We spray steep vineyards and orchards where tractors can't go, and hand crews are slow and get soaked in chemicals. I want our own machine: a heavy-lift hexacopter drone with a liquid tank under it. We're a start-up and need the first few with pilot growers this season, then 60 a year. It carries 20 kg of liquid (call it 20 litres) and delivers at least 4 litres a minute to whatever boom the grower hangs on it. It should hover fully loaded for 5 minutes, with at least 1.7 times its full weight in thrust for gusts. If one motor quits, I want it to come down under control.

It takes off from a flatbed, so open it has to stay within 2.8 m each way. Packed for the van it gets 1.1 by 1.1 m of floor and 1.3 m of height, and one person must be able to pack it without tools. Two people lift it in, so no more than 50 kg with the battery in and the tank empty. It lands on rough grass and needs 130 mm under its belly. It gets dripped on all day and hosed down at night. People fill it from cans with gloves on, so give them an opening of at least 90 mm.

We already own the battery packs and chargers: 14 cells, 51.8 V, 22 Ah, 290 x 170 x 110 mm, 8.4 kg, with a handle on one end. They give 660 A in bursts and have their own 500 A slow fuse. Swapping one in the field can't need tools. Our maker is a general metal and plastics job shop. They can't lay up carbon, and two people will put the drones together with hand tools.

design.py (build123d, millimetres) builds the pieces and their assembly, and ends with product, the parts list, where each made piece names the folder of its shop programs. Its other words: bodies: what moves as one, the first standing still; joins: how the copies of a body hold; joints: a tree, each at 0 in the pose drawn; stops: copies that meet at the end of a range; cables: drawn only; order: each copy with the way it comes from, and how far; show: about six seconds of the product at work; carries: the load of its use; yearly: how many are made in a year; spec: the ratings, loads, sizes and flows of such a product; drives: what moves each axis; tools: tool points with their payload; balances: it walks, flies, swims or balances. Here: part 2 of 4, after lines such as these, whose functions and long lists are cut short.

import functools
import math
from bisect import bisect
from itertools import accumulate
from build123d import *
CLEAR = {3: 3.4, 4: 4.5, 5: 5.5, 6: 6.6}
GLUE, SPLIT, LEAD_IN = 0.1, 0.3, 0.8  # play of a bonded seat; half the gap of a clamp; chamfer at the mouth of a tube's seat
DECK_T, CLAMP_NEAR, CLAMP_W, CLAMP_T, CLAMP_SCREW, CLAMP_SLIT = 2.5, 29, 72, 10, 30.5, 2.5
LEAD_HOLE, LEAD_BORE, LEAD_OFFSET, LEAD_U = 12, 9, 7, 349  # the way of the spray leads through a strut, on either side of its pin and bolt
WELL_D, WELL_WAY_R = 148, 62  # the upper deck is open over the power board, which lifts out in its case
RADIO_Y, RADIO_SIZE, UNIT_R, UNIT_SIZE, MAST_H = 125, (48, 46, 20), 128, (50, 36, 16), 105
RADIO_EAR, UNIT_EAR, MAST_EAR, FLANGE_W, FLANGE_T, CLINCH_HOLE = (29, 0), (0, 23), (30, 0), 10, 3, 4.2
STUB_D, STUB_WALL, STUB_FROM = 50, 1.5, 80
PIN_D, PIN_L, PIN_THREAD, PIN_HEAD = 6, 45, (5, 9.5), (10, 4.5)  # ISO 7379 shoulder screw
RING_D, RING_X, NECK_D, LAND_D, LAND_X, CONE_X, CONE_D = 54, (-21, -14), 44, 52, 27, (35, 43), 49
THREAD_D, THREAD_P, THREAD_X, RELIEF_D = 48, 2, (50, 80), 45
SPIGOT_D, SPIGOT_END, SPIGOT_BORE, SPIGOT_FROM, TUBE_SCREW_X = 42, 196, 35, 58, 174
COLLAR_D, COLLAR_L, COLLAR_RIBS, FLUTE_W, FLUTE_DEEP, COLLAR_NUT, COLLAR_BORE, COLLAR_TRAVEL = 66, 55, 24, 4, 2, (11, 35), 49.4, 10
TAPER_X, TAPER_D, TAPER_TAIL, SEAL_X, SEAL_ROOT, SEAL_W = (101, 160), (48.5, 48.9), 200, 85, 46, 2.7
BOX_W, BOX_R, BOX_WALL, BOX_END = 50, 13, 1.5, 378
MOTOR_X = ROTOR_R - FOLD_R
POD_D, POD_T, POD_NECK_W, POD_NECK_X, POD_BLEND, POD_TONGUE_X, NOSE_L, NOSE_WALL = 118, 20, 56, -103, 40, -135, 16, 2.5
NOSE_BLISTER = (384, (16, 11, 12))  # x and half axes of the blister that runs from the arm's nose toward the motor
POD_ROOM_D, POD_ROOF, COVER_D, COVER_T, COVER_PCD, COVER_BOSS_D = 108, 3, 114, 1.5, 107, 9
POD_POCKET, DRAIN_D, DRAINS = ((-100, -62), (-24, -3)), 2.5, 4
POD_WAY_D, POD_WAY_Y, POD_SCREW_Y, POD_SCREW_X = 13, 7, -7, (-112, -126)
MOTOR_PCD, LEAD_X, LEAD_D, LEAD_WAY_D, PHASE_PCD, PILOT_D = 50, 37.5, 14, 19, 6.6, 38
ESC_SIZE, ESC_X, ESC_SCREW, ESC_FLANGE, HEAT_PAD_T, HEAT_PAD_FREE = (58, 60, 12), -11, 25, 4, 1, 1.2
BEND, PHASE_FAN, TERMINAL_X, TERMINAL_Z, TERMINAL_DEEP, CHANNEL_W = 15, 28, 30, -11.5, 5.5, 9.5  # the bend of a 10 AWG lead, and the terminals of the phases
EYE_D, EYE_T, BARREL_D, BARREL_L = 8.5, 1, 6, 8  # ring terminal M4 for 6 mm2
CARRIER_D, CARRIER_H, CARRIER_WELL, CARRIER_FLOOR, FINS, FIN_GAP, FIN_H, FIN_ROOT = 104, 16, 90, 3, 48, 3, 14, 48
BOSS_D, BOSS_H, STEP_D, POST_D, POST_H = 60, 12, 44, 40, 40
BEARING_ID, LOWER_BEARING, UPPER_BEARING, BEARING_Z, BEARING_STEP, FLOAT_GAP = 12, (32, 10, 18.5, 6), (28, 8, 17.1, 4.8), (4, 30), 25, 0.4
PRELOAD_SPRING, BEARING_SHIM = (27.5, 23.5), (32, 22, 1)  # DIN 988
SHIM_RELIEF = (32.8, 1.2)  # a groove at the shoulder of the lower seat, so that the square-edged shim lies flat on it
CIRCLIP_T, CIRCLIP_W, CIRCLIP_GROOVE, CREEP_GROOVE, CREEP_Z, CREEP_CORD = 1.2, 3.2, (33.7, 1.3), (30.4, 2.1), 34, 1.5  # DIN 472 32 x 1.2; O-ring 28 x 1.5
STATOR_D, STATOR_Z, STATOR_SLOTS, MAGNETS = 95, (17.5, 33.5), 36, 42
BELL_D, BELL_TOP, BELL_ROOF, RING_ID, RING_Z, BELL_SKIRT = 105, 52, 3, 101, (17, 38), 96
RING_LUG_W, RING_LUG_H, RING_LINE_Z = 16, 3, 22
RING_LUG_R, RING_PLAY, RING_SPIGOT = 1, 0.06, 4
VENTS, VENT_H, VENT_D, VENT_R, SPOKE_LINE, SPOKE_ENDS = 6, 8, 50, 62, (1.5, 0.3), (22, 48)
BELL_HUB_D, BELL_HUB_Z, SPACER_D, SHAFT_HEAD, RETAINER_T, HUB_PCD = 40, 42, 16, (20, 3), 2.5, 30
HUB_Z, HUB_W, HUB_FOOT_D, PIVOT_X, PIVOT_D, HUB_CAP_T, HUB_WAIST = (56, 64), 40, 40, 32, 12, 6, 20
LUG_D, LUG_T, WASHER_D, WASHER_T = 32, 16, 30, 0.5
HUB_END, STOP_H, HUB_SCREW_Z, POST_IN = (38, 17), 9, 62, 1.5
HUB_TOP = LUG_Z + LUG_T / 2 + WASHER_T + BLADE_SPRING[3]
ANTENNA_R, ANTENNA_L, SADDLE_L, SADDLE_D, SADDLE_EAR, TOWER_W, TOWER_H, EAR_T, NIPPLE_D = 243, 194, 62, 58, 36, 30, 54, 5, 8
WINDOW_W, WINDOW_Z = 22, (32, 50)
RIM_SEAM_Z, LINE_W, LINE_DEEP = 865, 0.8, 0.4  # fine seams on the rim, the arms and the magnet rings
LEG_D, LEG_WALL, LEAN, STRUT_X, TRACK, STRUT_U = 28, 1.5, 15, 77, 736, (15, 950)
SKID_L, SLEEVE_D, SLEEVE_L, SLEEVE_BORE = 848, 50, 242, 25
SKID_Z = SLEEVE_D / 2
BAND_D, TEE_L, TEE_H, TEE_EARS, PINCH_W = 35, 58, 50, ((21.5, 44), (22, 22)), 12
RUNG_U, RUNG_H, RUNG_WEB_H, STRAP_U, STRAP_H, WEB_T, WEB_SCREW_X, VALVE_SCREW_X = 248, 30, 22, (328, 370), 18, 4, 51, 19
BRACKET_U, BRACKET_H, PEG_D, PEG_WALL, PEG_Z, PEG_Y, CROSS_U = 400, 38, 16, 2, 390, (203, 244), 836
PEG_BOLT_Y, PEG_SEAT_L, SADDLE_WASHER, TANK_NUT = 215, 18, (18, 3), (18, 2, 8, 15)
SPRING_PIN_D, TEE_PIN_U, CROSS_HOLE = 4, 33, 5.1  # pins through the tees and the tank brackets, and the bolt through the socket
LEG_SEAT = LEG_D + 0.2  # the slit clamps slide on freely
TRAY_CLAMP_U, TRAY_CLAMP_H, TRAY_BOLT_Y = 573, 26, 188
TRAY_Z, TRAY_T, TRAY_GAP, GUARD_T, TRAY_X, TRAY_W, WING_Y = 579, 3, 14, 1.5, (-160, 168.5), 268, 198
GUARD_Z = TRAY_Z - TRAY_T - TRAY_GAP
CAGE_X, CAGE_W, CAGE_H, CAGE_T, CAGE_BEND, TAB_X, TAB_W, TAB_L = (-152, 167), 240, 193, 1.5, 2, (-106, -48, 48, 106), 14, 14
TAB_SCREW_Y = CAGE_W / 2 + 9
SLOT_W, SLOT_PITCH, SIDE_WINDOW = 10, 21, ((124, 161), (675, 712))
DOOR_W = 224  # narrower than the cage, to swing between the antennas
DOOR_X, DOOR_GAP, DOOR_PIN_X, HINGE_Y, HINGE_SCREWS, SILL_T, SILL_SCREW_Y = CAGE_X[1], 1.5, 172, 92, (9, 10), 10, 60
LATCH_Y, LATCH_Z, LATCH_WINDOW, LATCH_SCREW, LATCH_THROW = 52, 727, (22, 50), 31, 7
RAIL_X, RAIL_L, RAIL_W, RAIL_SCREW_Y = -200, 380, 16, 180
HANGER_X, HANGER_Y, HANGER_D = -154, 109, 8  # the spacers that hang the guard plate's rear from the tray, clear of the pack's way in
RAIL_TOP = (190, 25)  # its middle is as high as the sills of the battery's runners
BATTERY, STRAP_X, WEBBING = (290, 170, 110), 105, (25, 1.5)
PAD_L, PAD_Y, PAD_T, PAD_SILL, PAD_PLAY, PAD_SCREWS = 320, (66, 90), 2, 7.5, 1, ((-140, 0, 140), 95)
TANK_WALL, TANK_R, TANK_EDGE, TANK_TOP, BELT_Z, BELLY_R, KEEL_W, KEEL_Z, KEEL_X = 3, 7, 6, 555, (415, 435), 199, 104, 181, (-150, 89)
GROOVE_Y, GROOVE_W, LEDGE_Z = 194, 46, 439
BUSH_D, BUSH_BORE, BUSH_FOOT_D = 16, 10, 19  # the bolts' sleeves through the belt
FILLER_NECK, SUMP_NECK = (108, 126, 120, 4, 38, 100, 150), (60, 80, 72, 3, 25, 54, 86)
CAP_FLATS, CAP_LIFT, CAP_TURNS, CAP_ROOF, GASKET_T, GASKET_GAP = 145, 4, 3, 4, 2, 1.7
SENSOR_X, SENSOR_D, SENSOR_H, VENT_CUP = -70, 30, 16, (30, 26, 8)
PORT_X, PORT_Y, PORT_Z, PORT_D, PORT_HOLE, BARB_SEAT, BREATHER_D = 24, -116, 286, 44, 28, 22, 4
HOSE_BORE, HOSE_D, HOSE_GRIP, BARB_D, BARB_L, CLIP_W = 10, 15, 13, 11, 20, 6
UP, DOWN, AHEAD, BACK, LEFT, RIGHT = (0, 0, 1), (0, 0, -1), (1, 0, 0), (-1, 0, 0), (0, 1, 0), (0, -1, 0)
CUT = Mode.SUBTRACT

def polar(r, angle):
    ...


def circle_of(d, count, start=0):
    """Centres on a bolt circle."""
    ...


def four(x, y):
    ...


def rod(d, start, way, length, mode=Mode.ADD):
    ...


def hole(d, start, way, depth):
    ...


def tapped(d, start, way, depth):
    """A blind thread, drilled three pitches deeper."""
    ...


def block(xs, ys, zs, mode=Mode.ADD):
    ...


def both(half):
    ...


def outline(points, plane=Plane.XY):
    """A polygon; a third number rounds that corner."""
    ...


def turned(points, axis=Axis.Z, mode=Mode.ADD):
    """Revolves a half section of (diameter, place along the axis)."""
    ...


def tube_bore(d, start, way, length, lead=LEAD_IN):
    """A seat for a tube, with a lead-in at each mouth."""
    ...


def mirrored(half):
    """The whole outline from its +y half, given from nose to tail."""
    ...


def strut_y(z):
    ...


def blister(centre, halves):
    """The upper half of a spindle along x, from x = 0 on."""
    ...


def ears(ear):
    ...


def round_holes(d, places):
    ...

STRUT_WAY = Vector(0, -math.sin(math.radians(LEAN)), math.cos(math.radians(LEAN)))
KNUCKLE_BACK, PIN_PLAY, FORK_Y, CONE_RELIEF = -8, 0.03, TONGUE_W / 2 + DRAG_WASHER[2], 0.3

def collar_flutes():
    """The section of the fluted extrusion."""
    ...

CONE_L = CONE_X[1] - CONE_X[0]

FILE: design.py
COLLAR_INSIDE = [(LAND_D, 0), (CONE_D, CONE_L), (CONE_D, COLLAR_NUT[0]), (THREAD_D, COLLAR_NUT[0]), (THREAD_D, COLLAR_NUT[1]), (COLLAR_BORE, COLLAR_NUT[1]), (COLLAR_BORE, COLLAR_L - 2), (COLLAR_BORE + 1.4, COLLAR_L)]
COLLAR_OUTSIDE = [(COLLAR_D - 7, 0), (COLLAR_D + 1, 4), (COLLAR_D + 1, COLLAR_L - 4), (COLLAR_D - 7, COLLAR_L)]


def make_lock_collar():
    """Its cone wedges the tip of the tongue down onto the seat."""
    with BuildPart() as collar:
        extrude(outline(collar_flutes(), Plane.YZ), COLLAR_L, (1, 0, 0))
        turned(COLLAR_OUTSIDE + COLLAR_INSIDE[::-1], Axis.X, Mode.INTERSECT)
    return collar.part


def box_section(x, less=0.0):
    """The rounded square of the outer arm, so much smaller all round."""
    return outline([(y, z, BOX_R - less) for y, z in four(BOX_W / 2 - less, BOX_W / 2 - less)], Plane.YZ.offset(x))


def round_section(x, d):
    """A circle in eight arcs, which loft to the sides and corners of the square."""
    turns = [k * 90 + t for k in range(5) for t in both(math.degrees(math.atan2(BOX_W / 2 - BOX_R, BOX_W / 2)))]
    spot = lambda a: (x, *polar(d / 2, a))
    return Face(Wire([Edge.make_three_point_arc(spot(a), spot((a + b) / 2), spot(b)) for a, b in zip(turns[:8], turns[1:])]))


def taper_moulding():
    """From round to square, with a tail that is bonded into the tube; the hollow follows the skin."""
    start, (near, far) = THREAD_X[1], TAPER_X
    with BuildPart() as skin:
        turned([(0, start), (TAPER_D[0] - 1, start), (TAPER_D[0], start + 0.5), (TAPER_D[1], near), (0, near)], Axis.X)
        loft([round_section(near, TAPER_D[1]), box_section(far)], ruled=True)
        loft([box_section(far, BOX_WALL + 0.05), box_section(TAPER_TAIL, BOX_WALL + 0.45)], ruled=True)
        loft([round_section(start, 38.8), round_section(near, 39.3), box_section(far, 4.75), box_section(TAPER_TAIL, 4.35)], ruled=True, mode=CUT)
    return skin.part


TAPER_SEAM_D = TAPER_D[1] - 2 * LINE_DEEP


def make_arm_taper():
    skin, start = taper_moulding(), THREAD_X[1]
    with BuildPart() as taper:
        add(skin)
        turned([(0, start), (SPIGOT_D + 1, start), (SPIGOT_D + GLUE, start + 0.45), (SPIGOT_D + GLUE, TAPER_TAIL), (0, TAPER_TAIL)], Axis.X, CUT)
        turned([(d, SEAL_X + x) for d, x in ((SEAL_ROOT, -SEAL_W / 2), (STUB_D, -SEAL_W / 2), (STUB_D, SEAL_W / 2), (SEAL_ROOT, SEAL_W / 2))], Axis.X, CUT)
        turned([(d, TAPER_X[0] - x) for d, x in ((TAPER_SEAM_D, 0), (BOX_W, 0), (BOX_W, LINE_W), (TAPER_SEAM_D, LINE_W))], Axis.X, CUT)
        hole(CLEAR[3], (TUBE_SCREW_X, 0, 0), DOWN, 30)
    return taper.part


NOTCH_X, NOTCH_H = MOTOR_X + POD_NECK_X, POD_T + GLUE
TUBE_HOLES = [(MOTOR_X + x, POD_SCREW_Y) for x in POD_SCREW_X]


def make_arm_tube():
    with BuildPart() as tube:
        extrude(box_section(TAPER_X[1]), BOX_END - TAPER_X[1], (1, 0, 0))
        extrude(box_section(TAPER_X[1], BOX_WALL), BOX_END - TAPER_X[1], (1, 0, 0), mode=CUT)
        block((NOTCH_X, BOX_END), both(BOX_W), both(NOTCH_H / 2), CUT)
        hole(CLEAR[3], (TUBE_SCREW_X, 0, 0), DOWN, BOX_W)
        for x, y in TUBE_HOLES:
            hole(CLEAR[4], (x, y, 0), DOWN, BOX_W)
    return tube.part


def rib(xs, ys, low, high, mode=Mode.ADD):
    """A block with a degree of draft, which narrows from low to high."""
    extrude(outline([(xs[0], ys[0]), (xs[1], ys[0]), (xs[1], ys[1]), (xs[0], ys[1])], Plane.XY.offset(low)), abs(high - low), (0, 0, high - low), taper=1, mode=mode)


def make_arm_nose():
    """Fills the tube above or below the pod's tongue, and ends it in a slope; it is cored between ribs."""
    back, floor, roof, inner = MOTOR_X + POD_TONGUE_X, NOTCH_H / 2, BOX_W / 2 + 1, BOX_WALL + GLUE + NOSE_WALL
    end = lambda x, less: outline([(y, z, 5) for y, z in four(20 - less, 13 - less / 2)], Plane.YZ.offset(x))
    with BuildPart() as room:
        extrude(box_section(back, inner), BOX_END - back, AHEAD)
        loft([box_section(BOX_END, inner), end(BOX_END + NOSE_L - 5, 4)], ruled=True)
        rib((back + NOSE_WALL, MOTOR_X), both(BOX_W), floor - 1, roof, Mode.INTERSECT)
        for x in (*[x for x, _ in TUBE_HOLES], BOX_END - 17, BOX_END - 2):
            rib((x - 1.2, x + 1.2), both(BOX_W), roof, floor - 2, CUT)
        for x, y in TUBE_HOLES:
            add(Solid.make_cone(4.2, 4.5, roof - floor + 2, Plane((x, -y, floor - 2))), mode=CUT)
    middle, halves = NOSE_BLISTER
    dome, hollow = (blister((middle, 0, floor - 1), tuple(half - wall for half in halves)) for wall in (0, NOSE_WALL))
    with BuildPart() as slope:
        loft([box_section(BOX_END), end(BOX_END + NOSE_L, 0)], ruled=True)
        add(dome)
        rib((BOX_END, MOTOR_X), both(BOX_W), floor, roof, Mode.INTERSECT)
    with BuildPart() as nose:
        extrude(box_section(back, BOX_WALL + GLUE), BOX_END + 1 - back, AHEAD)
        rib((back, MOTOR_X), both(BOX_W), floor, roof, Mode.INTERSECT)
        add(slope.part)
        add([room.part, hollow], mode=CUT)
        for x, y in TUBE_HOLES:
            add(Solid.make_cone(CLEAR[4] / 2, CLEAR[4] / 2 + 0.2, roof - floor, Plane((x, -y, floor))), mode=CUT)
    return nose.part


# ================================================================ pod and motor
POD_TONGUE = BOX_W / 2 - BOX_WALL - GLUE
ESC_SCREWS = [(0, y) for y in both(ESC_SCREW)]


def pod_plan():
    r, neck = POD_D / 2, POD_NECK_W / 2
    with BuildSketch() as plan:
        Circle(r)
        add(outline([(POD_NECK_X, -neck), (0, -neck), (0, neck), (POD_NECK_X, neck)]))
        fillet([v for v in plan.vertices() if abs(math.hypot(v.X, v.Y) - r) < 0.01 and abs(abs(v.Y) - neck) < 0.01], POD_BLEND)
        add(outline([(POD_TONGUE_X, -POD_TONGUE, 2), (POD_NECK_X, -POD_TONGUE), (POD_NECK_X, POD_TONGUE), (POD_TONGUE_X, POD_TONGUE, 2)]))
    return plan.face()


def pod_room():
    """Round, but for the bosses of the cover's screws."""
    with BuildSketch() as room:
        Circle(POD_ROOM_D / 2)
        with PolarLocations(COVER_PCD / 2, 3):
            Circle(COVER_BOSS_D / 2, mode=CUT)
        corners = [v for v in room.vertices() if min(math.dist((v.X, v.Y), p) for p in circle_of(COVER_PCD, 3)) < COVER_BOSS_D and math.hypot(v.X, v.Y) > POD_ROOM_D / 2 - 0.01]
        fillet(corners, 9)
    return room.face()


def pod_pocket():
    (x0, x1), (y0, y1) = POD_POCKET
    return outline([(x0, y0, 5), (x1, y0, 5), (x1, y1, 5), (x0, y1, 5)])


def make_motor_pod():
    plan, rooms = pod_plan(), [Pos(0, 0, -POD_T) * face for face in (pod_room(), pod_pocket())]
    with BuildPart() as pod:
        with BuildSketch():
            add(plan)
            round_holes(9, [(POD_NECK_X - 4.5, y) for y in both(POD_TONGUE)])  # reliefs for the cutter
            round_holes(PILOT_D + GLUE, [(0, 0)])
            round_holes(CLEAR[4], circle_of(MOTOR_PCD, 4, 45))
            round_holes(CLEAR[3], ESC_SCREWS)
            round_holes(LEAD_WAY_D, [(LEAD_X, 0)])
        extrude(amount=-POD_T)
        extrude(rooms, POD_T - POD_ROOF, UP, mode=CUT)
        hole(COVER_D + 0.4, (0, 0, -POD_T), (0, 0, 1), COVER_T)
        hole(POD_WAY_D, (POD_TONGUE_X, POD_WAY_Y, -POD_T / 2), (1, 0, 0), 95)
        for x, y in circle_of(COVER_PCD, 3):
            tapped(3, (x, y, COVER_T - POD_T), (0, 0, 1), 8)
        for x in POD_SCREW_X:
            hole(4, (x, POD_SCREW_Y, -POD_T), (0, 0, 1), POD_T)
    return pod.part


def make_pod_cover():
    with BuildPart() as cover:
        with BuildSketch():
            Circle(COVER_D / 2)
            round_holes(CLEAR[3], circle_of(COVER_PCD, 3))
            round_holes(DRAIN_D, circle_of(POD_ROOM_D - 10, DRAINS, 45))
        extrude(amount=COVER_T)
    return cover.part


LOWER_SEAT, UPPER_SEAT, BEARING_TOP = BEARING_Z[0] + LOWER_BEARING[1], BEARING_Z[1], BEARING_Z[1] + UPPER_BEARING[1]
SHOULDER_Z, LIP_Z = LOWER_SEAT + BEARING_SHIM[2], BEARING_TOP + FLOAT_GAP
CARRIER_OUTSIDE = [(PILOT_D - 1, -2), (PILOT_D, -1.5), (PILOT_D, 0), (CARRIER_D, 0), (CARRIER_D, CARRIER_H), (STEP_D, CARRIER_H), (STEP_D, STATOR_Z[0]), (POST_D - GLUE, STATOR_Z[0]), (POST_D - GLUE, POST_H - 1), (POST_D - 2, POST_H)]
# Both seats are bored from below. The lower outer ring is bonded, and held both ways: by a shim against the shoulder, which takes the lift, and by a circlip.
# The upper one floats (H6) in an O-ring that keeps it from creeping. The wave spring pushes it up, with the lift, so the lower bearing carries 72 N more than the thrust and is never unloaded.
SEAT_D, FLOAT_D, DRAIN_Z = LOWER_BEARING[0] + 0.02, UPPER_BEARING[0] + 0.01, CARRIER_FLOOR + 0.6
CARRIER_INSIDE = [(SEAT_D + 2 * LEAD_IN, -2), (SEAT_D, LEAD_IN - 2), (SEAT_D, SHOULDER_Z), (FLOAT_D + 1, SHOULDER_Z), (FLOAT_D, SHOULDER_Z + 0.5), (FLOAT_D, LIP_Z), (BEARING_STEP, LIP_Z), (BEARING_STEP, POST_H)]
CARRIER_GROOVES = [(CIRCLIP_GROOVE[0], BEARING_Z[0] - CIRCLIP_GROOVE[1], BEARING_Z[0]), (SHIM_RELIEF[0], SHOULDER_Z - SHIM_RELIEF[1], SHOULDER_Z),
                   (CREEP_GROOVE[0], CREEP_Z - CREEP_GROOVE[1] / 2, CREEP_Z + CREEP_GROOVE[1] / 2)]


def make_stator_carrier():
    with BuildPart() as carrier:
        turned(CARRIER_OUTSIDE + CARRIER_INSIDE[::-1])
        for d, low, high in CARRIER_GROOVES:
            hole(d, (0, 0, low), UP, high - low)
        turned([(STEP_D, BOSS_H), (BOSS_D, BOSS_H), (BOSS_D, CARRIER_FLOOR), (CARRIER_WELL, CARRIER_FLOOR), (CARRIER_WELL, CARRIER_H), (STEP_D, CARRIER_H)], mode=CUT)
        with BuildSketch(Plane.XY.offset(CARRIER_H)):  # the gaps between the cooling ribs
            with PolarLocations(FIN_ROOT + 6, FINS):
                SlotOverall(12, FIN_GAP)
        extrude(amount=-FIN_H, mode=CUT)
        for x, y in circle_of(MOTOR_PCD, 4, 45):
            hole(4, (x, y, 0), (0, 0, 1), BOSS_H)
        for x, y in ESC_SCREWS:
            hole(3, (x, y, 0), UP, BOSS_H)
        hole(LEAD_D, (LEAD_X, 0, 0), (0, 0, 1), CARRIER_FLOOR)
        for x, y in circle_of(2 * FIN_ROOT + FIN_GAP, DRAINS, 45):  # the well drains between the ribs
            hole(DRAIN_D, (x, y, DRAIN_Z), (-x, -y, 0), 6)
    return carrier.part


BELL_FOOT, RING_SEAT = RING_Z[1] - RING_SPIGOT, RING_ID - RING_PLAY
BELL_OUTSIDE = [(RING_ID - 0.6, BELL_FOOT), (RING_SEAT, BELL_FOOT + 0.45), (RING_SEAT, RING_Z[1]), (BELL_D, RING_Z[1]), (BELL_D, BELL_TOP - 1.5), (BELL_D - 3, BELL_TOP)]


def ring_lugs(bore, width):
    """The lugs on top of the magnet ring, or their pockets: one under each spoke of the bell."""
    with BuildSketch(Plane.XY.offset(RING_Z[1])) as lugs:
        with PolarLocations(BELL_D / 2, VENTS, 180 / VENTS):
            Rectangle(10, width)
        Circle(bore / 2, mode=CUT)
        fillet([v for v in lugs.vertices() if math.hypot(v.X, v.Y) < bore / 2 + 0.01], RING_LUG_R)
    return lugs.sketch


def make_bell():
    """The magnet ring is bonded on the spigot, 7 mm long at its lugs, and these drive the bell by their pockets."""
    roof, pockets = BELL_TOP - BELL_ROOF, ring_lugs(RING_SEAT, RING_LUG_W + 2 * RING_PLAY)
    with BuildPart() as bell:
        turned(BELL_OUTSIDE + [(BEARING_ID + 1, BELL_TOP), (BEARING_ID, BELL_TOP - 0.5), (BEARING_ID, BEARING_TOP), (SPACER_D, BEARING_TOP), (SPACER_D, BELL_HUB_Z), (BELL_HUB_D, BELL_HUB_Z), (BELL_HUB_D, roof), (BELL_SKIRT, roof), (BELL_SKIRT, BELL_FOOT)])
        extrude(pockets, RING_LUG_H, UP, mode=CUT)
        for x, y in circle_of(2 * VENT_R, VENTS):
            hole(VENT_D, (x, y, roof), DOWN, VENT_H)
        with BuildSketch(Plane.XY.offset(BELL_TOP)):  # a line along each spoke
            with PolarLocations(sum(SPOKE_ENDS) / 2, VENTS, 180 / VENTS):
                SlotCenterToCenter(SPOKE_ENDS[1] - SPOKE_ENDS[0], SPOKE_LINE[0])
        extrude(amount=-SPOKE_LINE[1], mode=CUT)
        for x, y in circle_of(HUB_PCD, 4, 45):
            hole(4, (x, y, BELL_HUB_Z), (0, 0, 1), BELL_TOP)
    return bell.part


SHAFT_END, SHAFT_TOP, SHAFT_THREAD = BEARING_Z[0] + 0.3, BELL_TOP + SHAFT_HEAD[1], 11
SHAFT_D = BEARING_ID - 0.01  # g5: the inner rings slide on, and the retainer clamps them on their spacer
SHAFT_OUTSIDE = [(BEARING_ID - 1, SHAFT_END), (SHAFT_D, SHAFT_END + 0.8), (SHAFT_D, BEARING_TOP), (BEARING_ID + 0.04, BEARING_TOP + 0.5), (BEARING_ID + 0.04, BELL_TOP), (SHAFT_HEAD[0], BELL_TOP), (SHAFT_HEAD[0], SHAFT_TOP - 0.5), (SHAFT_HEAD[0] - 1, SHAFT_TOP)]


def make_motor_shaft():
    """Pressed into the bell; its head takes the lift and centres the blade hub."""
    with BuildPart() as shaft:
        turned([(0, SHAFT_END), *SHAFT_OUTSIDE, (0, SHAFT_TOP)])
        tapped(5, (0, 0, SHAFT_END), (0, 0, 1), SHAFT_THREAD)
    return shaft.part


def ring(outer, inner, height):
    with BuildPart() as piece:
        with BuildSketch():
            Circle(outer / 2)
            Circle(inner / 2, mode=CUT)
        extrude(amount=height)
    return piece.part


def make_bearing_spacer():
    return ring(SPACER_D, BEARING_ID + 0.2, UPPER_SEAT - LOWER_SEAT)


def make_shaft_retainer():
    return ring(SPACER_D, CLEAR[5], RETAINER_T)


STOP_L, HUB_BORE_D, BOLT_SEAT_D = 2 * PIVOT_X - LUG_D - 0.6, 8, 11.5


def make_blade_hub():
    """Two posts for the blades, and between them a block that stops their folding."""
    with BuildPart() as hub:
        with BuildSketch(Plane.XY.offset(HUB_Z[0])) as plate:
            add(outline(mirrored([(sum(HUB_END), HUB_END[1] - 1, 15), (0, HUB_W / 2 + 1.5, 60), (-sum(HUB_END), HUB_END[1] - 1, 15)])))
        extrude(amount=HUB_Z[1] - HUB_Z[0])
        rod(HUB_FOOT_D, (0, 0, BELL_TOP), (0, 0, 1), HUB_Z[0] - BELL_TOP)
        with BuildSketch(Plane.XY.offset(HUB_Z[1])):
            RectangleRounded(STOP_L, HUB_W - 1, 1)
        extrude(amount=STOP_H)
        for x in both(PIVOT_X):
            rod(PIVOT_D, (x, 0, HUB_Z[1]), (0, 0, 1), HUB_TOP + POST_IN - HUB_Z[1])
            hole(6, (x, 0, HUB_Z[0]), (0, 0, 1), 30)
        hole(SHAFT_HEAD[0] + GLUE, (0, 0, BELL_TOP), (0, 0, 1), SHAFT_HEAD[1] + 0.5)
        for x, y in circle_of(HUB_PCD, 4, 45):
            hole(CLEAR[4], (x, y, BELL_TOP), (0, 0, 1), 30)
            hole(HUB_BORE_D, (x, y, HUB_SCREW_Z), (0, 0, 1), 30)
    return hub.part


def make_hub_cap():
    with BuildPart() as cap:
        with BuildSketch() as plan:
            with Locations(*[(x, 0) for x in both((HUB_END[0] + PIVOT_X - 2) / 2)]):
                SlotCenterToCenter(HUB_END[0] - PIVOT_X + 2, 2 * HUB_END[1])
            Rectangle(2 * PIVOT_X, HUB_WAIST)
            fillet([v for v in plan.vertices() if abs(abs(v.Y) - HUB_WAIST / 2) < 0.01], 8)
        extrude(amount=HUB_CAP_T)
        for x in both(PIVOT_X):
            hole(CLEAR[6], (x, 0, 0), (0, 0, 1), HUB_CAP_T)
            hole(PIVOT_D + GLUE, (x, 0, 0), (0, 0, 1), POST_IN)
            hole(BOLT_SEAT_D, (x, 0, HUB_CAP_T), (0, 0, -1), POST_IN)
    return cap.part


def tower_window(length):
    """Through the tower, drafted toward +y."""
    low, high = WINDOW_Z
    section = outline([(x, z + (low + high) / 2, 2) for x, z in four(WINDOW_W / 2 - 0.3, (high - low) / 2 - 0.3)], Plane.XZ.offset(TOWER_W / 2))
    return Solid.extrude_taper(section, (0, length, 0), -0.6)


def make_antenna_clamp():
    """Half a clamp with its tower; the lower half is the same piece."""
    half, tower, window = SADDLE_L / 2, TOWER_W / 2, tower_window(TOWER_W)
    with BuildPart() as gussets:
        extrude(outline([(-SADDLE_EAR - 5, EAR_T), (SADDLE_EAR + 5, EAR_T), (20, 20), (-20, 20)], Plane.YZ), 8, both=True)
        rib(both(7.2), both(50), EAR_T, 21, Mode.INTERSECT)
        rib(both(5), both(50), 21, EAR_T, CUT)
    with BuildPart() as brace:
        extrude(outline([(-half, 20), (1 - tower, 20), (1 - tower, TOWER_H - 8), (-half, SADDLE_D / 2 + 3)], Plane.XZ), 3, both=True)
        rib(both(50), both(1.8), 20, TOWER_H, Mode.INTERSECT)
    with BuildPart() as clamp:
        rod(SADDLE_D, (-half, 0, 0), AHEAD, SADDLE_L)
        extrude(outline([(x, y, 3) for x, y in four(9, SADDLE_EAR + 6)]), EAR_T, UP, taper=1)
        extrude(outline([(x, y, 2) for x, y in four(tower, tower)], Plane.XY.offset(18)), TOWER_H - 18, UP, taper=0.6)
        add([gussets.part, brace.part])
        rib(both(half), both(50), SPLIT, TOWER_H + 1, Mode.INTERSECT)
        add(window, mode=CUT)
        hole(STUB_D, (-half, 0, 0), AHEAD, SADDLE_L)
        rib(both(tower - 3), both(tower - 3), 18, WINDOW_Z[0] - 3, CUT)  # cored under the tower
        add(Solid.make_cone(NIPPLE_D / 2 - 0.1, NIPPLE_D / 2 + 0.1, 8, Plane((0, 0, STUB_D / 2 - 2.5))))  # locates the clamp and sleeves the lead
        hole(5, (0, 0, 0), UP, TOWER_H)
        hole(8.2, (0, 0, TOWER_H), DOWN, 10)
        for y in both(SADDLE_EAR):
            hole(CLEAR[3], (0, y, 0), UP, EAR_T)
    return clamp.part

def make_strut():
    with BuildPart() as strut:
        add(ring(LEG_D, LEG_D - 2 * LEG_WALL, STRUT_U[1] - STRUT_U[0]))
        hole(CROSS_HOLE, (-LEG_D, 0, CROSS_U - STRUT_U[0]), (1, 0, 0), 2 * LEG_D)
        hole(LEAD_HOLE, (0, 0, LEAD_U - STRUT_U[0]), AHEAD, LEG_D)  # on the line that a side load doesn't stress
        hole(SPRING_PIN_D, (-LEG_D, 0, BRACKET_U - STRUT_U[0]), AHEAD, 2 * LEG_D)
        hole(SPRING_PIN_D, (0, -LEG_D, TEE_PIN_U - STRUT_U[0]), LEFT, 2 * LEG_D)
    return strut.part


def make_skid():
    return ring(LEG_D, LEG_D - 2 * LEG_WALL, SKID_L)


def make_skid_sleeve():
    return ring(SLEEVE_D, SLEEVE_BORE, SLEEVE_L)


def make_tank_peg():
    with BuildPart() as peg:
        add(ring(PEG_D, PEG_D - 2 * PEG_WALL, PEG_Y[1] - PEG_Y[0]))
        hole(CLEAR[6], (0, -PEG_D, PEG_BOLT_Y - PEG_Y[0]), LEFT, 2 * PEG_D)
    return peg.part


def make_skid_tee():
    """Slit from the top down to the skid, so that four screws squeeze both tubes."""
    with BuildPart() as tee:
        rod(BAND_D, (-TEE_L / 2, 0, 0), (1, 0, 0), TEE_L)
        rod(BAND_D - 1, (0, 0, 0), (0, 0, 1), TEE_H)
        for x, z in TEE_EARS:
            extrude(outline([(a, z + b, 4.4) for a, b in four(x + 4.5, 4.5)], Plane.XZ), PINCH_W / 2, both=True)
        block(both(TEE_EARS[1][0] + 3), both(PINCH_W / 2 - 1), (0, TEE_EARS[1][1]))
        tube_bore(LEG_SEAT, (-TEE_L / 2, 0, 0), (1, 0, 0), TEE_L)
        hole(LEG_SEAT, (0, 0, STRUT_U[0]), (0, 0, 1), TEE_H)
        add(Solid.make_cone(LEG_SEAT / 2, LEG_SEAT / 2 + LEAD_IN, LEAD_IN, Plane.XY.offset(TEE_H - LEAD_IN)), mode=CUT)
        block(both(TEE_L), both(0.75), (0, TEE_H), CUT)
        hole(SPRING_PIN_D + 0.2, (0, -BAND_D, TEE_PIN_U), LEFT, 2 * BAND_D)
        for x, z in TEE_EARS:
            for a in both(x):
                hole(CLEAR[3], (a, -PINCH_W, z), (0, 1, 0), 2 * PINCH_W)
    return tee.part


WEB_END = STRUT_X - BAND_D / 2 - 3


def cross_half(height, web_height, screws):
    """Half of a bar that clamps both struts of a leg."""
    face = SPLIT + WEB_T
    with BuildPart() as half:
        with BuildSketch() as plan:
            with Locations(*[(x, 0) for x in both(STRUT_X)]):
                Circle(BAND_D / 2)
            Rectangle(2 * STRUT_X, 2 * face)
            fillet([v for v in plan.vertices() if abs(abs(v.Y) - face) < 0.01], 6.5)
            round_holes(LEG_D, [(x, 0) for x in both(STRUT_X)])
            add(outline([(-120, -30), (120, -30), (120, SPLIT), (-120, SPLIT)]), mode=CUT)
        extrude(amount=height / 2, both=True)
        if web_height < height:
            for side in (1, -1):
                block(both(WEB_END), both(30), (side * web_height / 2, side * height), CUT)
        for x in screws:
            hole(CLEAR[4], (x, 0, 0), (0, 1, 0), face)
    return half.part


def make_rung_half():
    return cross_half(RUNG_H, RUNG_WEB_H, both(WEB_SCREW_X))


def make_pump_strap():
    return cross_half(STRAP_H, STRAP_H, both(WEB_SCREW_X) + both(VALVE_SCREW_X))


INBOARD = Vector(0, -STRUT_WAY.Z, -STRUT_WAY.Y)  # level, in the frame of a leg
PINCH_R, BRACKET_SCREW_Z = 22.5, 11


def make_tank_bracket():
    crossing = Vector(0, 0, (PEG_Z - SKID_Z) / STRUT_WAY.Z - BRACKET_U)
    seat = strut_y(PEG_Z) - PEG_Y[1]
    with BuildPart() as bracket:
        rod(BAND_D, (0, 0, -BRACKET_H / 2), (0, 0, 1), BRACKET_H)
        extrude(outline([(10, -BRACKET_H / 2 + 1), (PINCH_R + 5, -BRACKET_H / 2 + 1, 4), (PINCH_R + 5, BRACKET_H / 2 - 1, 4), (10, BRACKET_H / 2 - 1)], Plane.YZ), PINCH_W / 2, both=True)
        rod(PEG_D + 7, crossing + INBOARD * (seat - 3), INBOARD, PEG_SEAT_L + 3)
        extrude(outline([(-10, 14), (-10, -18), (-24, -18), (-38, -5)], Plane.YZ), 8, both=True)
        tube_bore(LEG_SEAT, (0, 0, -BRACKET_H / 2), (0, 0, 1), BRACKET_H)
        hole(PEG_D + 2 * GLUE, crossing + INBOARD * seat, INBOARD, 40)
        block(both(0.75), (0, 40), both(BRACKET_H), CUT)
        hole(SPRING_PIN_D + 0.2, (-BAND_D, 0, 0), AHEAD, 2 * BAND_D)
        for z in both(BRACKET_SCREW_Z):
            hole(CLEAR[3], (-PINCH_W, PINCH_R, z), (1, 0, 0), 2 * PINCH_W)
    return bracket.part


def make_tray_clamp():
    """Its level lug lies between the tray and the guard plate."""
    z = SKID_Z + TRAY_CLAMP_U * STRUT_WAY.Z
    level = Plane((0, 0, 0), x_dir=(1, 0, 0), z_dir=(0, -STRUT_WAY.Y, STRUT_WAY.Z)).offset(GUARD_Z - z)
    bolt = TRAY_BOLT_Y - strut_y(z)
    with BuildPart() as clamp:
        rod(BAND_D, (0, 0, -TRAY_CLAMP_H / 2), (0, 0, 1), TRAY_CLAMP_H)
        extrude(outline([(10, -6), (PINCH_R + 5, -6, 4), (PINCH_R + 5, 6, 4), (10, 6)], Plane.XZ), PINCH_W / 2, both=True)
        extrude(outline([(-11, bolt - 12, 8), (11, bolt - 12, 8), (11, -8), (-11, -8)], level), TRAY_GAP, level.z_dir)
        hole(BAND_D, (0, 0, -TRAY_CLAMP_H / 2), DOWN, TRAY_CLAMP_H)  # the lug stops short of the bore's lead-in
        tube_bore(LEG_SEAT, (0, 0, -TRAY_CLAMP_H / 2), UP, TRAY_CLAMP_H)
        block((0, 40), both(0.75), both(TRAY_CLAMP_H), CUT)
        hole(CLEAR[3], (PINCH_R, -PINCH_W, 0), (0, 1, 0), 2 * PINCH_W)
        hole(CLEAR[4], level.from_local_coords((0, bolt, 0)), level.z_dir, TRAY_GAP)
    return clamp.part


# ================================================================ trays and cage
def slant_slots(xs, start, dashes, lean=1):
    """Rows of slots at 45 degrees between two x; dashes: for each row in turn, the stretches above start that are cut."""
    slots, span = [], max(b for row in dashes for a, b in row)
    for i in range(-int(span / SLOT_PITCH) - 1, int((xs[1] - xs[0]) / SLOT_PITCH) + 1):
        foot = xs[0] + i * SLOT_PITCH
        for a, b in dashes[i % len(dashes)]:
            a, b = max(a, xs[0] - foot), min(b, xs[1] - SLOT_W - foot)
            if b - a >= 8:
                corners = [(foot + a, a), (foot + a + SLOT_W, a), (foot + b + SLOT_W, b), (foot + b, b)]
                slots.append([(x, start + lean * v) for x, v in corners[::lean]])
    return slots


def cage_wall_slots():
    """In x and height above the tray."""
    (x0, x1), (z0, z1) = SIDE_WINDOW
    window = [(x0, z0 - TRAY_Z), (x1, z0 - TRAY_Z), (x1, z1 - TRAY_Z), (x0, z1 - TRAY_Z)]
    xs = (CAGE_X[0] + 10, CAGE_X[1] - 10)
    return slant_slots(xs, 141, [[(0, 37)], [(0, 12), (25, 37)]]) + slant_slots(xs, 13, [[(0, 30), (35, 47), (52, 76)], [(0, 13), (18, 48), (53, 65)]]) + [window]


def cage_roof_slots():
    dashes = [[(0, 40), (46, 62), (68, 108), (114, 130), (136, 176), (182, 200)], [(0, 18), (24, 64), (70, 86), (92, 132), (138, 154), (160, 200)]]
    keepers = [[(DOOR_X - 7.75 + a, y + b) for a, b in four(2.1, 6)] for y in both(LATCH_Y)]
    return slant_slots((CAGE_X[0] + 10, CAGE_X[1] - 16), 100, dashes, -1) + keepers


CAGE_FOOT, CAGE_RELIEF = 0.5, (1.5, CAGE_BEND + CAGE_T + 1.5)


def make_cage():
    """One sheet bent to a hat, open at the rear for the battery."""
    half, t, r, length = CAGE_W / 2, CAGE_T, CAGE_BEND, CAGE_X[1] - CAGE_X[0]
    hat = outline([(half, CAGE_FOOT), (half, CAGE_H, r + t), (-half, CAGE_H, r + t), (-half, CAGE_FOOT), (t - half, CAGE_FOOT), (t - half, CAGE_H - t, r), (half - t, CAGE_H - t, r), (half - t, CAGE_FOOT)], Plane.YZ.offset(CAGE_X[0]))
    with BuildPart() as cage:
        extrude(hat, length, (1, 0, 0))
        for x in TAB_X:
            block((x - TAB_W / 2 - CAGE_RELIEF[0], x + TAB_W / 2 + CAGE_RELIEF[0]), both(CAGE_W), (0, CAGE_RELIEF[1]), CUT)
        tabs = [outline([(s * y, z, k) for y, z, k in ((half - t, 8, 0), (half - t, 0, r + t), (half + TAB_L, 0, 0), (half + TAB_L, t, 0), (half, t, r), (half, 8, 0))], Plane.YZ.offset(x)) for x in TAB_X for s in (1, -1)]
        extrude(tabs, TAB_W / 2, both=True)
        extrude([outline(s, Plane.XZ) for s in cage_wall_slots()], CAGE_W, both=True, mode=CUT)
        extrude([outline(s, Plane.XY.offset(CAGE_H)) for s in cage_roof_slots()], 2 * t, both=True, mode=CUT)
        add([Solid.make_cylinder(CLEAR[3] / 2, t, Plane((x, y, 0))) for x, y in tab_screw_places()], mode=CUT)
    return cage.part


def tab_screw_places():
    return [(x, y) for x in TAB_X for y in both(TAB_SCREW_Y)]


def pad_screw_places():
    return [(x, y) for x in PAD_SCREWS[0] for y in both(PAD_SCREWS[1])]


SILL_X = TRAY_X[1] - SILL_T / 2


def make_tray():
    edge = TRAY_W / 2
    wing = lambda x: [(x + 52, edge, 14), (x + 34, edge + 30, 25), (x + 20, WING_Y, 8), (x - 18, WING_Y, 8), (x - 32, edge + 30, 25), (x - 48, edge, 22)]
    with BuildPart() as tray:
        with BuildSketch():
            add(outline(mirrored([(TRAY_X[1], edge, 4), *wing(STRUT_X), *[(-x, y, r) for x, y, r in wing(STRUT_X)[::-1]], (TRAY_X[0], edge, 4)])))
            with Locations((0, 0)):  # lightening and strap slots
                RectangleRounded(84, 150, 14, mode=CUT)
            with Locations(*four(STRAP_X, BATTERY[1] / 2 + WEBBING[1] / 2)):
                RectangleRounded(WEBBING[0] + 3, 4, 1.5, mode=CUT)
            round_holes(CLEAR[4], four(STRUT_X, TRAY_BOLT_Y))
            round_holes(CLEAR[3], [(SILL_X, y) for y in both(SILL_SCREW_Y)])
            round_holes(CLEAR[3], [(HANGER_X, y) for y in both(HANGER_Y)])
            round_holes(3, tab_screw_places() + pad_screw_places())
        extrude(amount=-TRAY_T)
    return tray.part


def make_guard_plate():
    """Keeps the tank off the battery, and carries the sill and the rear rail. Its rear hangs from the tray, so that the rail can bear the whole pack."""
    bands = [s for xs in ((-62, 62), (92, 160)) for s in slant_slots(xs, 190, [[(0, 50)], [(0, 22), (27, 50)]], -1)]
    with BuildPart() as plate:
        with BuildSketch():
            add(outline(mirrored([(181, 137, 4), (166, 150, 8), (166, 186, 8), (152, WING_Y, 8), (RAIL_X - 12, WING_Y, 8)])))
            add([outline([(x, side * y) for x, y in s[::side]]) for s in bands for side in (1, -1)], mode=CUT)
            with Locations((-74, 0), (74, 0)):
                RectangleRounded(130, 240, 16, mode=CUT)
            round_holes(CLEAR[3], [(HANGER_X, y) for y in both(HANGER_Y)])
            round_holes(CLEAR[4], four(STRUT_X, TRAY_BOLT_Y) + [(RAIL_X, y) for y in both(RAIL_SCREW_Y)])
            round_holes(CLEAR[3], [(SILL_X, y) for y in both(SILL_SCREW_Y)])
        extrude(amount=-GUARD_T)
    return plate.part


def make_battery_pad():
    """A runner with a side guide. The pack slides in over the rear sill and drops between the two sills, where the straps hold it down."""
    end, stop, side, (inner, outer) = PAD_L / 2, BATTERY[0] / 2 + PAD_PLAY, BATTERY[1] / 2 + PAD_PLAY, PAD_Y
    half = [(end, 0), (end, PAD_SILL - 3), (end - 7, PAD_SILL), (stop, PAD_SILL), (stop, PAD_T)]
    with BuildPart() as pad:
        extrude(outline(half + [(-x, z) for x, z in half[::-1]], Plane.XZ.offset(-inner)), outer - inner, LEFT)
        extrude(outline([(end, outer), (-end, outer), (-end, outer - 1), (-stop, side), (stop, side), (end, outer - 1)]), 2 * PAD_SILL, UP)
        for x in PAD_SCREWS[0]:
            extrude(outline([(x - 6, side), (x + 6, side), (x + 6, PAD_SCREWS[1] + 5, 4), (x - 6, PAD_SCREWS[1] + 5, 4)]), PAD_T + 1, UP)
            hole(CLEAR[3], (x, PAD_SCREWS[1], 0), UP, PAD_T + 1)
        for x in both(STRAP_X):
            block((x - WEBBING[0] / 2 - 2, x + WEBBING[0] / 2 + 2), (side - 3, outer), (0, 2 * PAD_SILL), CUT)
    return pad.part


PIN_Z = TRAY_Z + 0.5
HINGE_HOLES = [y + d for y in both(HINGE_Y) for d in both(HINGE_SCREWS[0])]


def make_sill():
    with BuildPart() as sill:
        block(both(SILL_T / 2), both(CAGE_W / 2), (0, TRAY_GAP))
        for y in both(SILL_SCREW_Y):
            hole(CLEAR[3], (0, y, 0), (0, 0, 1), TRAY_GAP)
        for y in HINGE_HOLES:
            hole(3, (SILL_T / 2, y, PIN_Z - HINGE_SCREWS[1] - GUARD_Z), (-1, 0, 0), SILL_T)
    return sill.part


def make_rear_rail():
    """The battery slides in over it."""
    with BuildPart() as rail:
        block(both(RAIL_W / 2), both(RAIL_L / 2), (0, RAIL_W))
        block(both(RAIL_W / 2), both(RAIL_TOP[0] / 2), (0, RAIL_TOP[1]))
        for y in both(RAIL_SCREW_Y):
            hole(CLEAR[4], (0, y, 0), (0, 0, 1), RAIL_W)
    return rail.part


def make_door():
    """Flat, with x across the machine and y up from the tray."""
    with BuildPart() as door:
        with BuildSketch():
            add(outline([(-DOOR_W / 2, DOOR_GAP, 2), (DOOR_W / 2, DOOR_GAP, 2), (DOOR_W / 2, CAGE_H, 2), (-DOOR_W / 2, CAGE_H, 2)]))
            with Locations(*[(x, LATCH_Z - TRAY_Z) for x in both(LATCH_Y)]):
                RectangleRounded(*LATCH_WINDOW, 1.5, mode=CUT)
            round_holes(CLEAR[3], [(x, LATCH_Z - TRAY_Z + z) for x, z in four(LATCH_Y, LATCH_SCREW)] + [(x, PIN_Z + HINGE_SCREWS[1] - TRAY_Z) for x in HINGE_HOLES])
        extrude(amount=CAGE_T)
    return door.part


# ================================================================ necks and caps of the tank; z out of the tank's face
def neck_profile(sizes):
    seat, flange, thread, pitch, high, bore, _ = sizes
    root, start = thread - 1.5 * pitch, 3 + 2 * pitch
    return [(seat - 1.2, -6), (seat - 0.2, -5.5), (seat - 0.2, 0), (flange, 0), (flange, 3), (root, 3), (root, start), (thread, start), (thread, high - 0.75 * pitch), (root, high)]


def neck(sizes):  # spin-welded into the tank
    with BuildPart() as piece:
        turned([(sizes[5], -6), *neck_profile(sizes), (sizes[5], sizes[4])])
    return piece.part


def cap_levels(sizes):
    """Start and end of the thread, underside of the roof, and top."""
    roof = sizes[4] + GASKET_GAP
    return roof - (2 + CAP_TURNS) * sizes[3], roof - 2 * sizes[3], roof, roof + CAP_ROOF


def cap(sizes, flats=0):
    thread, outer = sizes[2], sizes[6]
    start, run, roof, top = cap_levels(sizes)
    with BuildPart() as piece:
        turned([(thread + 1, CAP_LIFT), (outer - 2, CAP_LIFT), (outer, CAP_LIFT + 1), (outer, top - 3), (outer - 6, top), (0, top), (0, roof), (thread + 1, roof), (thread + 1, run), (thread, run), (thread, start), (thread + 1, start)])
        if flats:
            with BuildSketch():
                RegularPolygon(flats / 2, 8, major_radius=False, rotation=22.5)
            extrude(amount=top, mode=Mode.INTERSECT)
            hole(BREATHER_D, (0, 0, roof), (0, 0, 1), CAP_ROOF)  # breather
    return piece.part


def make_filler_neck():
    return neck(FILLER_NECK)


def make_sump_neck():
    return neck(SUMP_NECK)


def make_filler_cap():
    return cap(FILLER_NECK, CAP_FLATS)


def make_sump_cap():
    return cap(SUMP_NECK)


def make_filler_gasket():
    return ring(FILLER_NECK[2] + 1.3, FILLER_NECK[5], GASKET_T)


def make_sump_gasket():
    return ring(SUMP_NECK[2] + 1.3, SUMP_NECK[5], GASKET_T)


BUSH_Z = PEG_Z + PEG_D / 2 + SADDLE_WASHER[1]
BUSH_OUTSIDE = [(BUSH_FOOT_D - 1, BUSH_Z), (BUSH_FOOT_D, BUSH_Z + 0.5), (BUSH_FOOT_D, BELT_Z[0]), (BUSH_D - 0.2, BELT_Z[0]), (BUSH_D - 0.2, LEDGE_Z + 0.5), (BUSH_D - 1.2, LEDGE_Z + 1)]


def make_tank_bush():
    """Welded through both walls of the belt. Its foot stands on a peg, and its bore leaves the tank 1 mm each way to grow."""
    with BuildPart() as bush:
        turned([(BUSH_BORE, BUSH_Z), *BUSH_OUTSIDE, (BUSH_BORE, LEDGE_Z + 1)])
    return bush.part


BARB_BORE, PORT_LIP, PORT_GRIP, SENSOR_LEAD_Z = 7, 2, 6, 9
BARB_END = [(BARB_D - 1.5, 0), (BARB_D + 0.6, 4), (BARB_D, 4)]  # a barb, from the nipple's tip
BARB_OUTSIDE = [*[(d, s - BARB_L - PORT_GRIP) for d, s in BARB_END], (BARB_D, -PORT_GRIP - 3), (BARB_SEAT - 3, -PORT_GRIP - 3), (BARB_SEAT + 0.6, -PORT_GRIP), (BARB_SEAT + 0.6, PORT_LIP), (30, PORT_LIP), (30, PORT_LIP + 2), (BARB_D, PORT_LIP + 2),
                *[(d, BARB_L - s) for d, s in BARB_END[::-1]]]


def make_outlet_spigot():
    """Takes the 10 mm suction hose outside, and the dip hose to the sump inside. It is pushed into a grommet that passes the dip hose and its clip, so both are fitted on the bench."""
    with BuildPart() as spigot:
        turned([(BARB_BORE, -BARB_L - PORT_GRIP), *BARB_OUTSIDE, (BARB_BORE, BARB_L)])
    return spigot.part


# ================================================================ bought parts
def make_screw(name):
    kind, size = name.split()
    d, length = map(int, size[1:].split("x"))
    head, high, key = {"ISO4762": {3: (5.5, 3, 2.5), 4: (7, 4, 3), 6: (10, 6, 5)}, "ISO7380": {3: (5.7, 1.65, 2), 4: (7.6, 2.2, 2.5), 5: (9.5, 2.75, 3), 6: (10.5, 3.3, 4)}}[kind][d]
    crown = [(head, 0.9 * high), (0.9 * head, high)] if kind == "ISO4762" else [(head, 0.15 * high), (0.85 * head, 0.5 * high), (0.5 * head, high)]
    with BuildPart() as screw:
        turned([(0, -length), (0.8 * d, -length), (d, 0.1 * d - length), (d, 0), (head, 0), *crown, (0, high)])
        with BuildSketch(Plane.XY.offset(high)):
            RegularPolygon(key / 2, 6, major_radius=False)
        extrude(amount=-0.55 * high, mode=CUT)
    return screw.part


def make_nut(d):
    flats, high, whole = {3: (5.5, 2.4, 4), 4: (7, 3.2, 5), 5: (8, 4.7, 6.2), 8: (13, 4, 4)}[d]
    with BuildPart() as nut:
        with BuildSketch():
            RegularPolygon(flats / 2, 6, major_radius=False)
        extrude(amount=high)
        rod(0.92 * flats, (0, 0, 0), (0, 0, 1), whole)
        Hole(d / 2)
    return nut.part


def make_insert():
    with BuildPart() as insert:
        turned([(4, 0), (5, 0), (5, -6), (4, -6)])
    return insert.part


def make_bush(d, bore, length):
    """Pushed into a hole, with its collar on the face."""
    with BuildPart() as bush:
        turned([(bore, 1), (d + 2, 1), (d + 2, 0), (d + 0.04, 0), (d + 0.04, 0.5 - length), (d - 0.6, -length), (bore, -length)])
    return bush.part


def make_strut_plug():
    with BuildPart() as plug:
        add(make_bush(LEAD_HOLE, LEAD_BORE, 4))
        rod(LEAD_BORE, (0, 0, 0), UP, 1)
    return plug.part


def make_clinch_nut():
    with BuildPart() as nut:
        turned([(3, -0.9), (CLINCH_HOLE, -0.9), (CLINCH_HOLE, 0), (6.3, 0), (6.3, 1.5), (3, 1.5)])
    return nut.part


def make_lead_bush():
    """Seals the three phase leads through the floor of the motor; its hole squeezes it by 0.8 mm."""
    free, top = LEAD_D + 0.8, CARRIER_FLOOR + 2
    with BuildPart() as bush:
        turned([(0, -1), (LEAD_D + 3, -1), (LEAD_D + 3, 0), (free, 0), (free, top - 1), (LEAD_D - 1, top), (0, top)])
        for x, y in circle_of(PHASE_PCD, 3):
            hole(5, (x, y, -1), UP, 12)
    return bush.part


def bearing_ring(sizes, outer):
    """The row of balls is one bead on the inner ring, which runs in the outer ring's groove"""
    d, wide, land, ball = sizes
    with BuildPart() as race:
        add(ring(d, land + 0.2, wide) if outer else ring(land, BEARING_ID, wide))
        with Locations((0, 0, wide / 2)):
            Torus((d + BEARING_ID) / 4, ball / 2 + 0.03 * outer, mode=CUT if outer else Mode.ADD)
    return race.part


def make_circlip():  # as it sits in its groove
    r = CIRCLIP_GROOVE[0] / 2
    eyes = [polar(r - CIRCLIP_W, angle) for angle in both(22)]
    with BuildPart() as clip:
        with BuildSketch():
            Circle(r)
            Circle(r - CIRCLIP_W, mode=CUT)
            with Locations(*eyes):
                Circle(2.4)
            add(outline([(0, 0), polar(2 * r, -14), polar(2 * r, 14)]), mode=CUT)
            round_holes(2.5, eyes)
        extrude(amount=CIRCLIP_T)
    return clip.part


def make_bearing_o_ring():
    with BuildPart() as seal:
        Torus((CREEP_GROOVE[0] + UPPER_BEARING[0]) / 4, CREEP_CORD / 2)
    return seal.part


def make_port_grommet():
    with BuildPart() as grommet:
        turned([(BARB_SEAT, PORT_LIP), (PORT_HOLE + 6, PORT_LIP), (PORT_HOLE + 6, 0), (PORT_HOLE + 0.2, 0), (PORT_HOLE + 0.2, -TANK_WALL - 0.5), (PORT_HOLE + 1.6, -TANK_WALL - 0.5), (PORT_HOLE - 1, -PORT_GRIP), (BARB_SEAT, -PORT_GRIP)])
    return grommet.part


def disc_spring(outer, inner, thick, high):  # as fitted
    with BuildPart() as spring:
        turned([(outer, 0), (outer, thick), (inner, high), (inner, high - thick)])
    return spring.part


def make_saddle_washer():
    """About the axis of the tube that it sits on."""
    d, thick = SADDLE_WASHER
    with BuildPart() as washer:
        rod(d, (0, 0, PEG_D / 2 + thick), DOWN, 2 * thick)
        hole(PEG_D, (0, -d, 0), LEFT, 2 * d)
        hole(6.4, (0, 0, 0), UP, PEG_D)
    return washer.part


def make_tank_nut():
    head, high, shank, length = TANK_NUT
    with BuildPart() as nut:
        turned([(6, -length), (shank, -length), (shank, 0), (head, 0), (head, high - 1), (head - 2, high), (0, high), (0, -2), (6, -2)])
        with BuildSketch(Plane.XY.offset(high)):
            RegularPolygon(2.5, 6, major_radius=False)
        extrude(amount=-3, mode=CUT)
    return nut.part


def make_grommet():
    inner, outer = WELL_D - 4, WELL_D + 4
    with BuildPart() as grommet:
        turned([(inner, -1.5), (outer - 1, -1.5), (outer - 1, 0), (WELL_D, 0), (WELL_D, DECK_T), (outer, DECK_T), (outer, DECK_T + 1.5), (inner, DECK_T + 1.5)])
    return grommet.part


def make_o_ring():
    with BuildPart() as seal:
        Torus((SEAL_ROOT + COLLAR_BORE) / 4, 1)
    return seal.part


def make_hinge_pin():
    """A shoulder screw, from the end of its shoulder."""
    (d, length), (head, high), shoulder = PIN_THREAD, PIN_HEAD, PIN_D - PIN_PLAY
    with BuildPart() as pin:
        turned([(0, -length), (0.8 * d, -length), (d, 0.5 - length), (d, 0), (shoulder, 0), (shoulder, PIN_L), (head, PIN_L), (head, PIN_L + high - 0.5), (head - 1, PIN_L + high), (0, PIN_L + high)])
        with BuildSketch(Plane.XY.offset(PIN_L + high)):
            RegularPolygon(1.5, 6, major_radius=False)
        extrude(amount=-2.5, mode=CUT)
    return pin.part


def make_spring_pin():
    with BuildPart() as pin:
        turned([(2.4, -BAND_D / 2), (SPRING_PIN_D - 0.4, -BAND_D / 2), (SPRING_PIN_D + 0.04, 0.7 - BAND_D / 2), (SPRING_PIN_D + 0.04, BAND_D / 2 - 0.7), (SPRING_PIN_D - 0.4, BAND_D / 2), (2.4, BAND_D / 2)])
    return pin.part


def make_breather():
    """A cup inside the cap, on a barbed stem. Its membrane passes air both ways and no liquid, so the room over the liquid stays at the pressure outside."""
    outer, inner, high = VENT_CUP
    with BuildPart() as vent:
        turned([(0, -high), (outer, -high), (outer, 0), (BREATHER_D, 0), (BREATHER_D, 1.5), (BREATHER_D + 0.08, 1.5), (BREATHER_D - 0.4, CAP_ROOF), (2.5, CAP_ROOF), (2.5, -2), (inner, -2), (inner, 0.3 - high), (0, 0.3 - high)])
    return vent.part


def make_level_sensor():
    """Pushed into a grommet in the keel, it sounds the liquid from below; its lead plugs into its side."""
    with BuildPart() as sensor:
        turned([(0, -PORT_GRIP - 3), *BARB_OUTSIDE[4:7], (SENSOR_D, PORT_LIP), (SENSOR_D, SENSOR_H - 1), (SENSOR_D - 2, SENSOR_H), (0, SENSOR_H)])
        rod(9, (0, 0, SENSOR_LEAD_Z), AHEAD, SENSOR_D)  # with its plug in
    return sensor.part


def make_stator():
    """Laminations with a coil on each tooth."""
    low, high = STATOR_Z
    with BuildPart() as stator:
        with BuildSketch(Plane.XY.offset(low)):
            Circle(30)
            with PolarLocations(STATOR_D / 2 - 10, STATOR_SLOTS):
                Rectangle(19, 3)
            with PolarLocations(STATOR_D / 2 - 0.9, STATOR_SLOTS):
                Rectangle(1.6, 6.2)
            Circle(POST_D / 2, mode=CUT)
        extrude(amount=high - low)
        with BuildSketch(Plane.XY.offset(low - 4)):
            with PolarLocations(38, STATOR_SLOTS):
                Rectangle(12, 5.2)
        extrude(amount=high - low + 8)
    return stator.part


def make_magnet_ring():
    lugs, z = ring_lugs(RING_ID, RING_LUG_W), RING_LINE_Z
    with BuildPart() as rotor:
        extrude(lugs, RING_LUG_H - RING_PLAY, UP)
        rod(BELL_D, (0, 0, 0), UP, BELL_TOP, Mode.INTERSECT)
        turned([(RING_ID, RING_Z[0]), (BELL_D, RING_Z[0]), (BELL_D, z - LINE_W / 2), (BELL_D - 2 * LINE_DEEP, z), (BELL_D, z + LINE_W / 2), (BELL_D, RING_Z[1]), (RING_ID, RING_Z[1])])
        with BuildSketch(Plane.XY.offset(STATOR_Z[0])):
            with PolarLocations(STATOR_D / 2 + 2.1, MAGNETS):
                Rectangle(3, 5.6)
        extrude(amount=STATOR_Z[1] - STATOR_Z[0])
    return rotor.part


def flange(ear):
    """Two ears, which are screwed down from above."""
    with BuildPart() as foot:
        with BuildSketch():
            SlotCenterPoint((0, 0), ear, FLANGE_W)
            round_holes(CLEAR[3], ears(ear))
        extrude(amount=FLANGE_T)
    return foot.part


def unit(size, ear=None, radius=3):
    """A boxed electronic unit."""
    foot = ear and flange(ear)
    with BuildPart() as case:
        with BuildSketch():
            RectangleRounded(*size[:2], radius)
        extrude(amount=size[2])
        chamfer(case.edges().group_by(Axis.Z)[-1], 1)
        if ear:
            add(foot)
    return case.part


SUPPLY_Y, COAX_X, SPRAY_PLUGS, SPRAY_PLUG_H = 2.8, (8, 17), ((10, 7), (-10, 11)), 12  # of each spray plug: its place along the unit, and its length
ESC_Z = COVER_T + HEAT_PAD_T - POD_T
# From where each phase lead comes down through its bush, with x toward its terminal.
PHASE = [Pos(LEAD_X + x, y, TERMINAL_Z) * Rot(0, 0, 180 - fan) for (x, y), fan in zip(circle_of(PHASE_PCD, 3), (0, PHASE_FAN, -PHASE_FAN))]
TERMINALS = [(p * Pos(TERMINAL_X, 0, 0)).position for p in PHASE]


def make_speed_controller():
    """In the frame of the pod, from whose roof it hangs on two feet. Its supply and signal leads are potted in; each phase has a screw terminal in a channel of its own, open to below."""
    with BuildPart() as controller:
        with BuildSketch(Plane((ESC_X, 0, ESC_Z))):
            RectangleRounded(*ESC_SIZE[:2], 3)
        extrude(amount=ESC_SIZE[2])
        for x, y in ESC_SCREWS:
            rod(8, (x, y, ESC_Z), UP, -POD_ROOF - ESC_Z)
            hole(CLEAR[3], (x, y, ESC_Z), UP, POD_T)
            hole(6.5, (x, y, ESC_Z), UP, ESC_SIZE[2] - ESC_FLANGE)
        channel = outline([(0, -CHANNEL_W / 2), (TERMINAL_X + CHANNEL_W / 2, -CHANNEL_W / 2, 4), (TERMINAL_X + CHANNEL_W / 2, CHANNEL_W / 2, 4), (0, CHANNEL_W / 2)])
        extrude([p * channel for p in PHASE], POD_T, DOWN, mode=CUT)
        for terminal in TERMINALS:
            hole(4, terminal, UP, TERMINAL_DEEP)
    return controller.part


def make_phase_lug():
    """About its eye, which lies under z = 0; the insulated barrel points to -x."""
    mouth, axis = BEND - TERMINAL_X, -BARREL_D / 2
    with BuildPart() as lug:
        rod(EYE_D, (0, 0, 0), DOWN, EYE_T)
        block((mouth + BARREL_L - 1, 0), both(2), (-EYE_T, 0))
        rod(BARREL_D - 0.2, (mouth, 0, axis), AHEAD, BARREL_L)
        hole(5, (mouth, 0, axis), AHEAD, BARREL_L - 2)
        hole(4.3, (0, 0, 0), DOWN, EYE_T)
    return lug.part


def make_heat_pad():
    """Leads the speed controller's heat to the cover, and shuts the terminals' channels."""
    with BuildPart() as pad:
        with BuildSketch():
            RectangleRounded(*ESC_SIZE[:2], 3)
        extrude(amount=HEAT_PAD_FREE)
    return pad.part


def make_radio():
    """Its four MMCX sockets face the well."""
    case = unit(RADIO_SIZE, RADIO_EAR)
    with BuildPart() as radio:
        add(case)
        for x in COAX_X:
            for side in both(1):
                hole(3.5, (side * x, -RADIO_SIZE[1] / 2, 14), LEFT, 5)
    return radio.part


def make_spray_controller():
    """On top are a two-pole socket for the pump and a six-pole one for the valve, each drawn with its plug in"""
    case = unit(UNIT_SIZE, UNIT_EAR)
    with BuildPart() as controller:
        add(case)
        for x, long in SPRAY_PLUGS:
            extrude(outline([(x + a, b, 1.5) for a, b in four(long / 2, 4)], Plane.XY.offset(UNIT_SIZE[2])), SPRAY_PLUG_H, UP)
    return controller.part


def make_gnss_mast():
    foot = flange(MAST_EAR)
    with BuildPart() as mast:
        turned([(0, 0), (36, 0), (36, 8), (10, 10), (10, MAST_H), (50, MAST_H), (50, MAST_H + 9), (36, MAST_H + 15), (0, MAST_H + 16)])
        add(foot)
    return mast.part
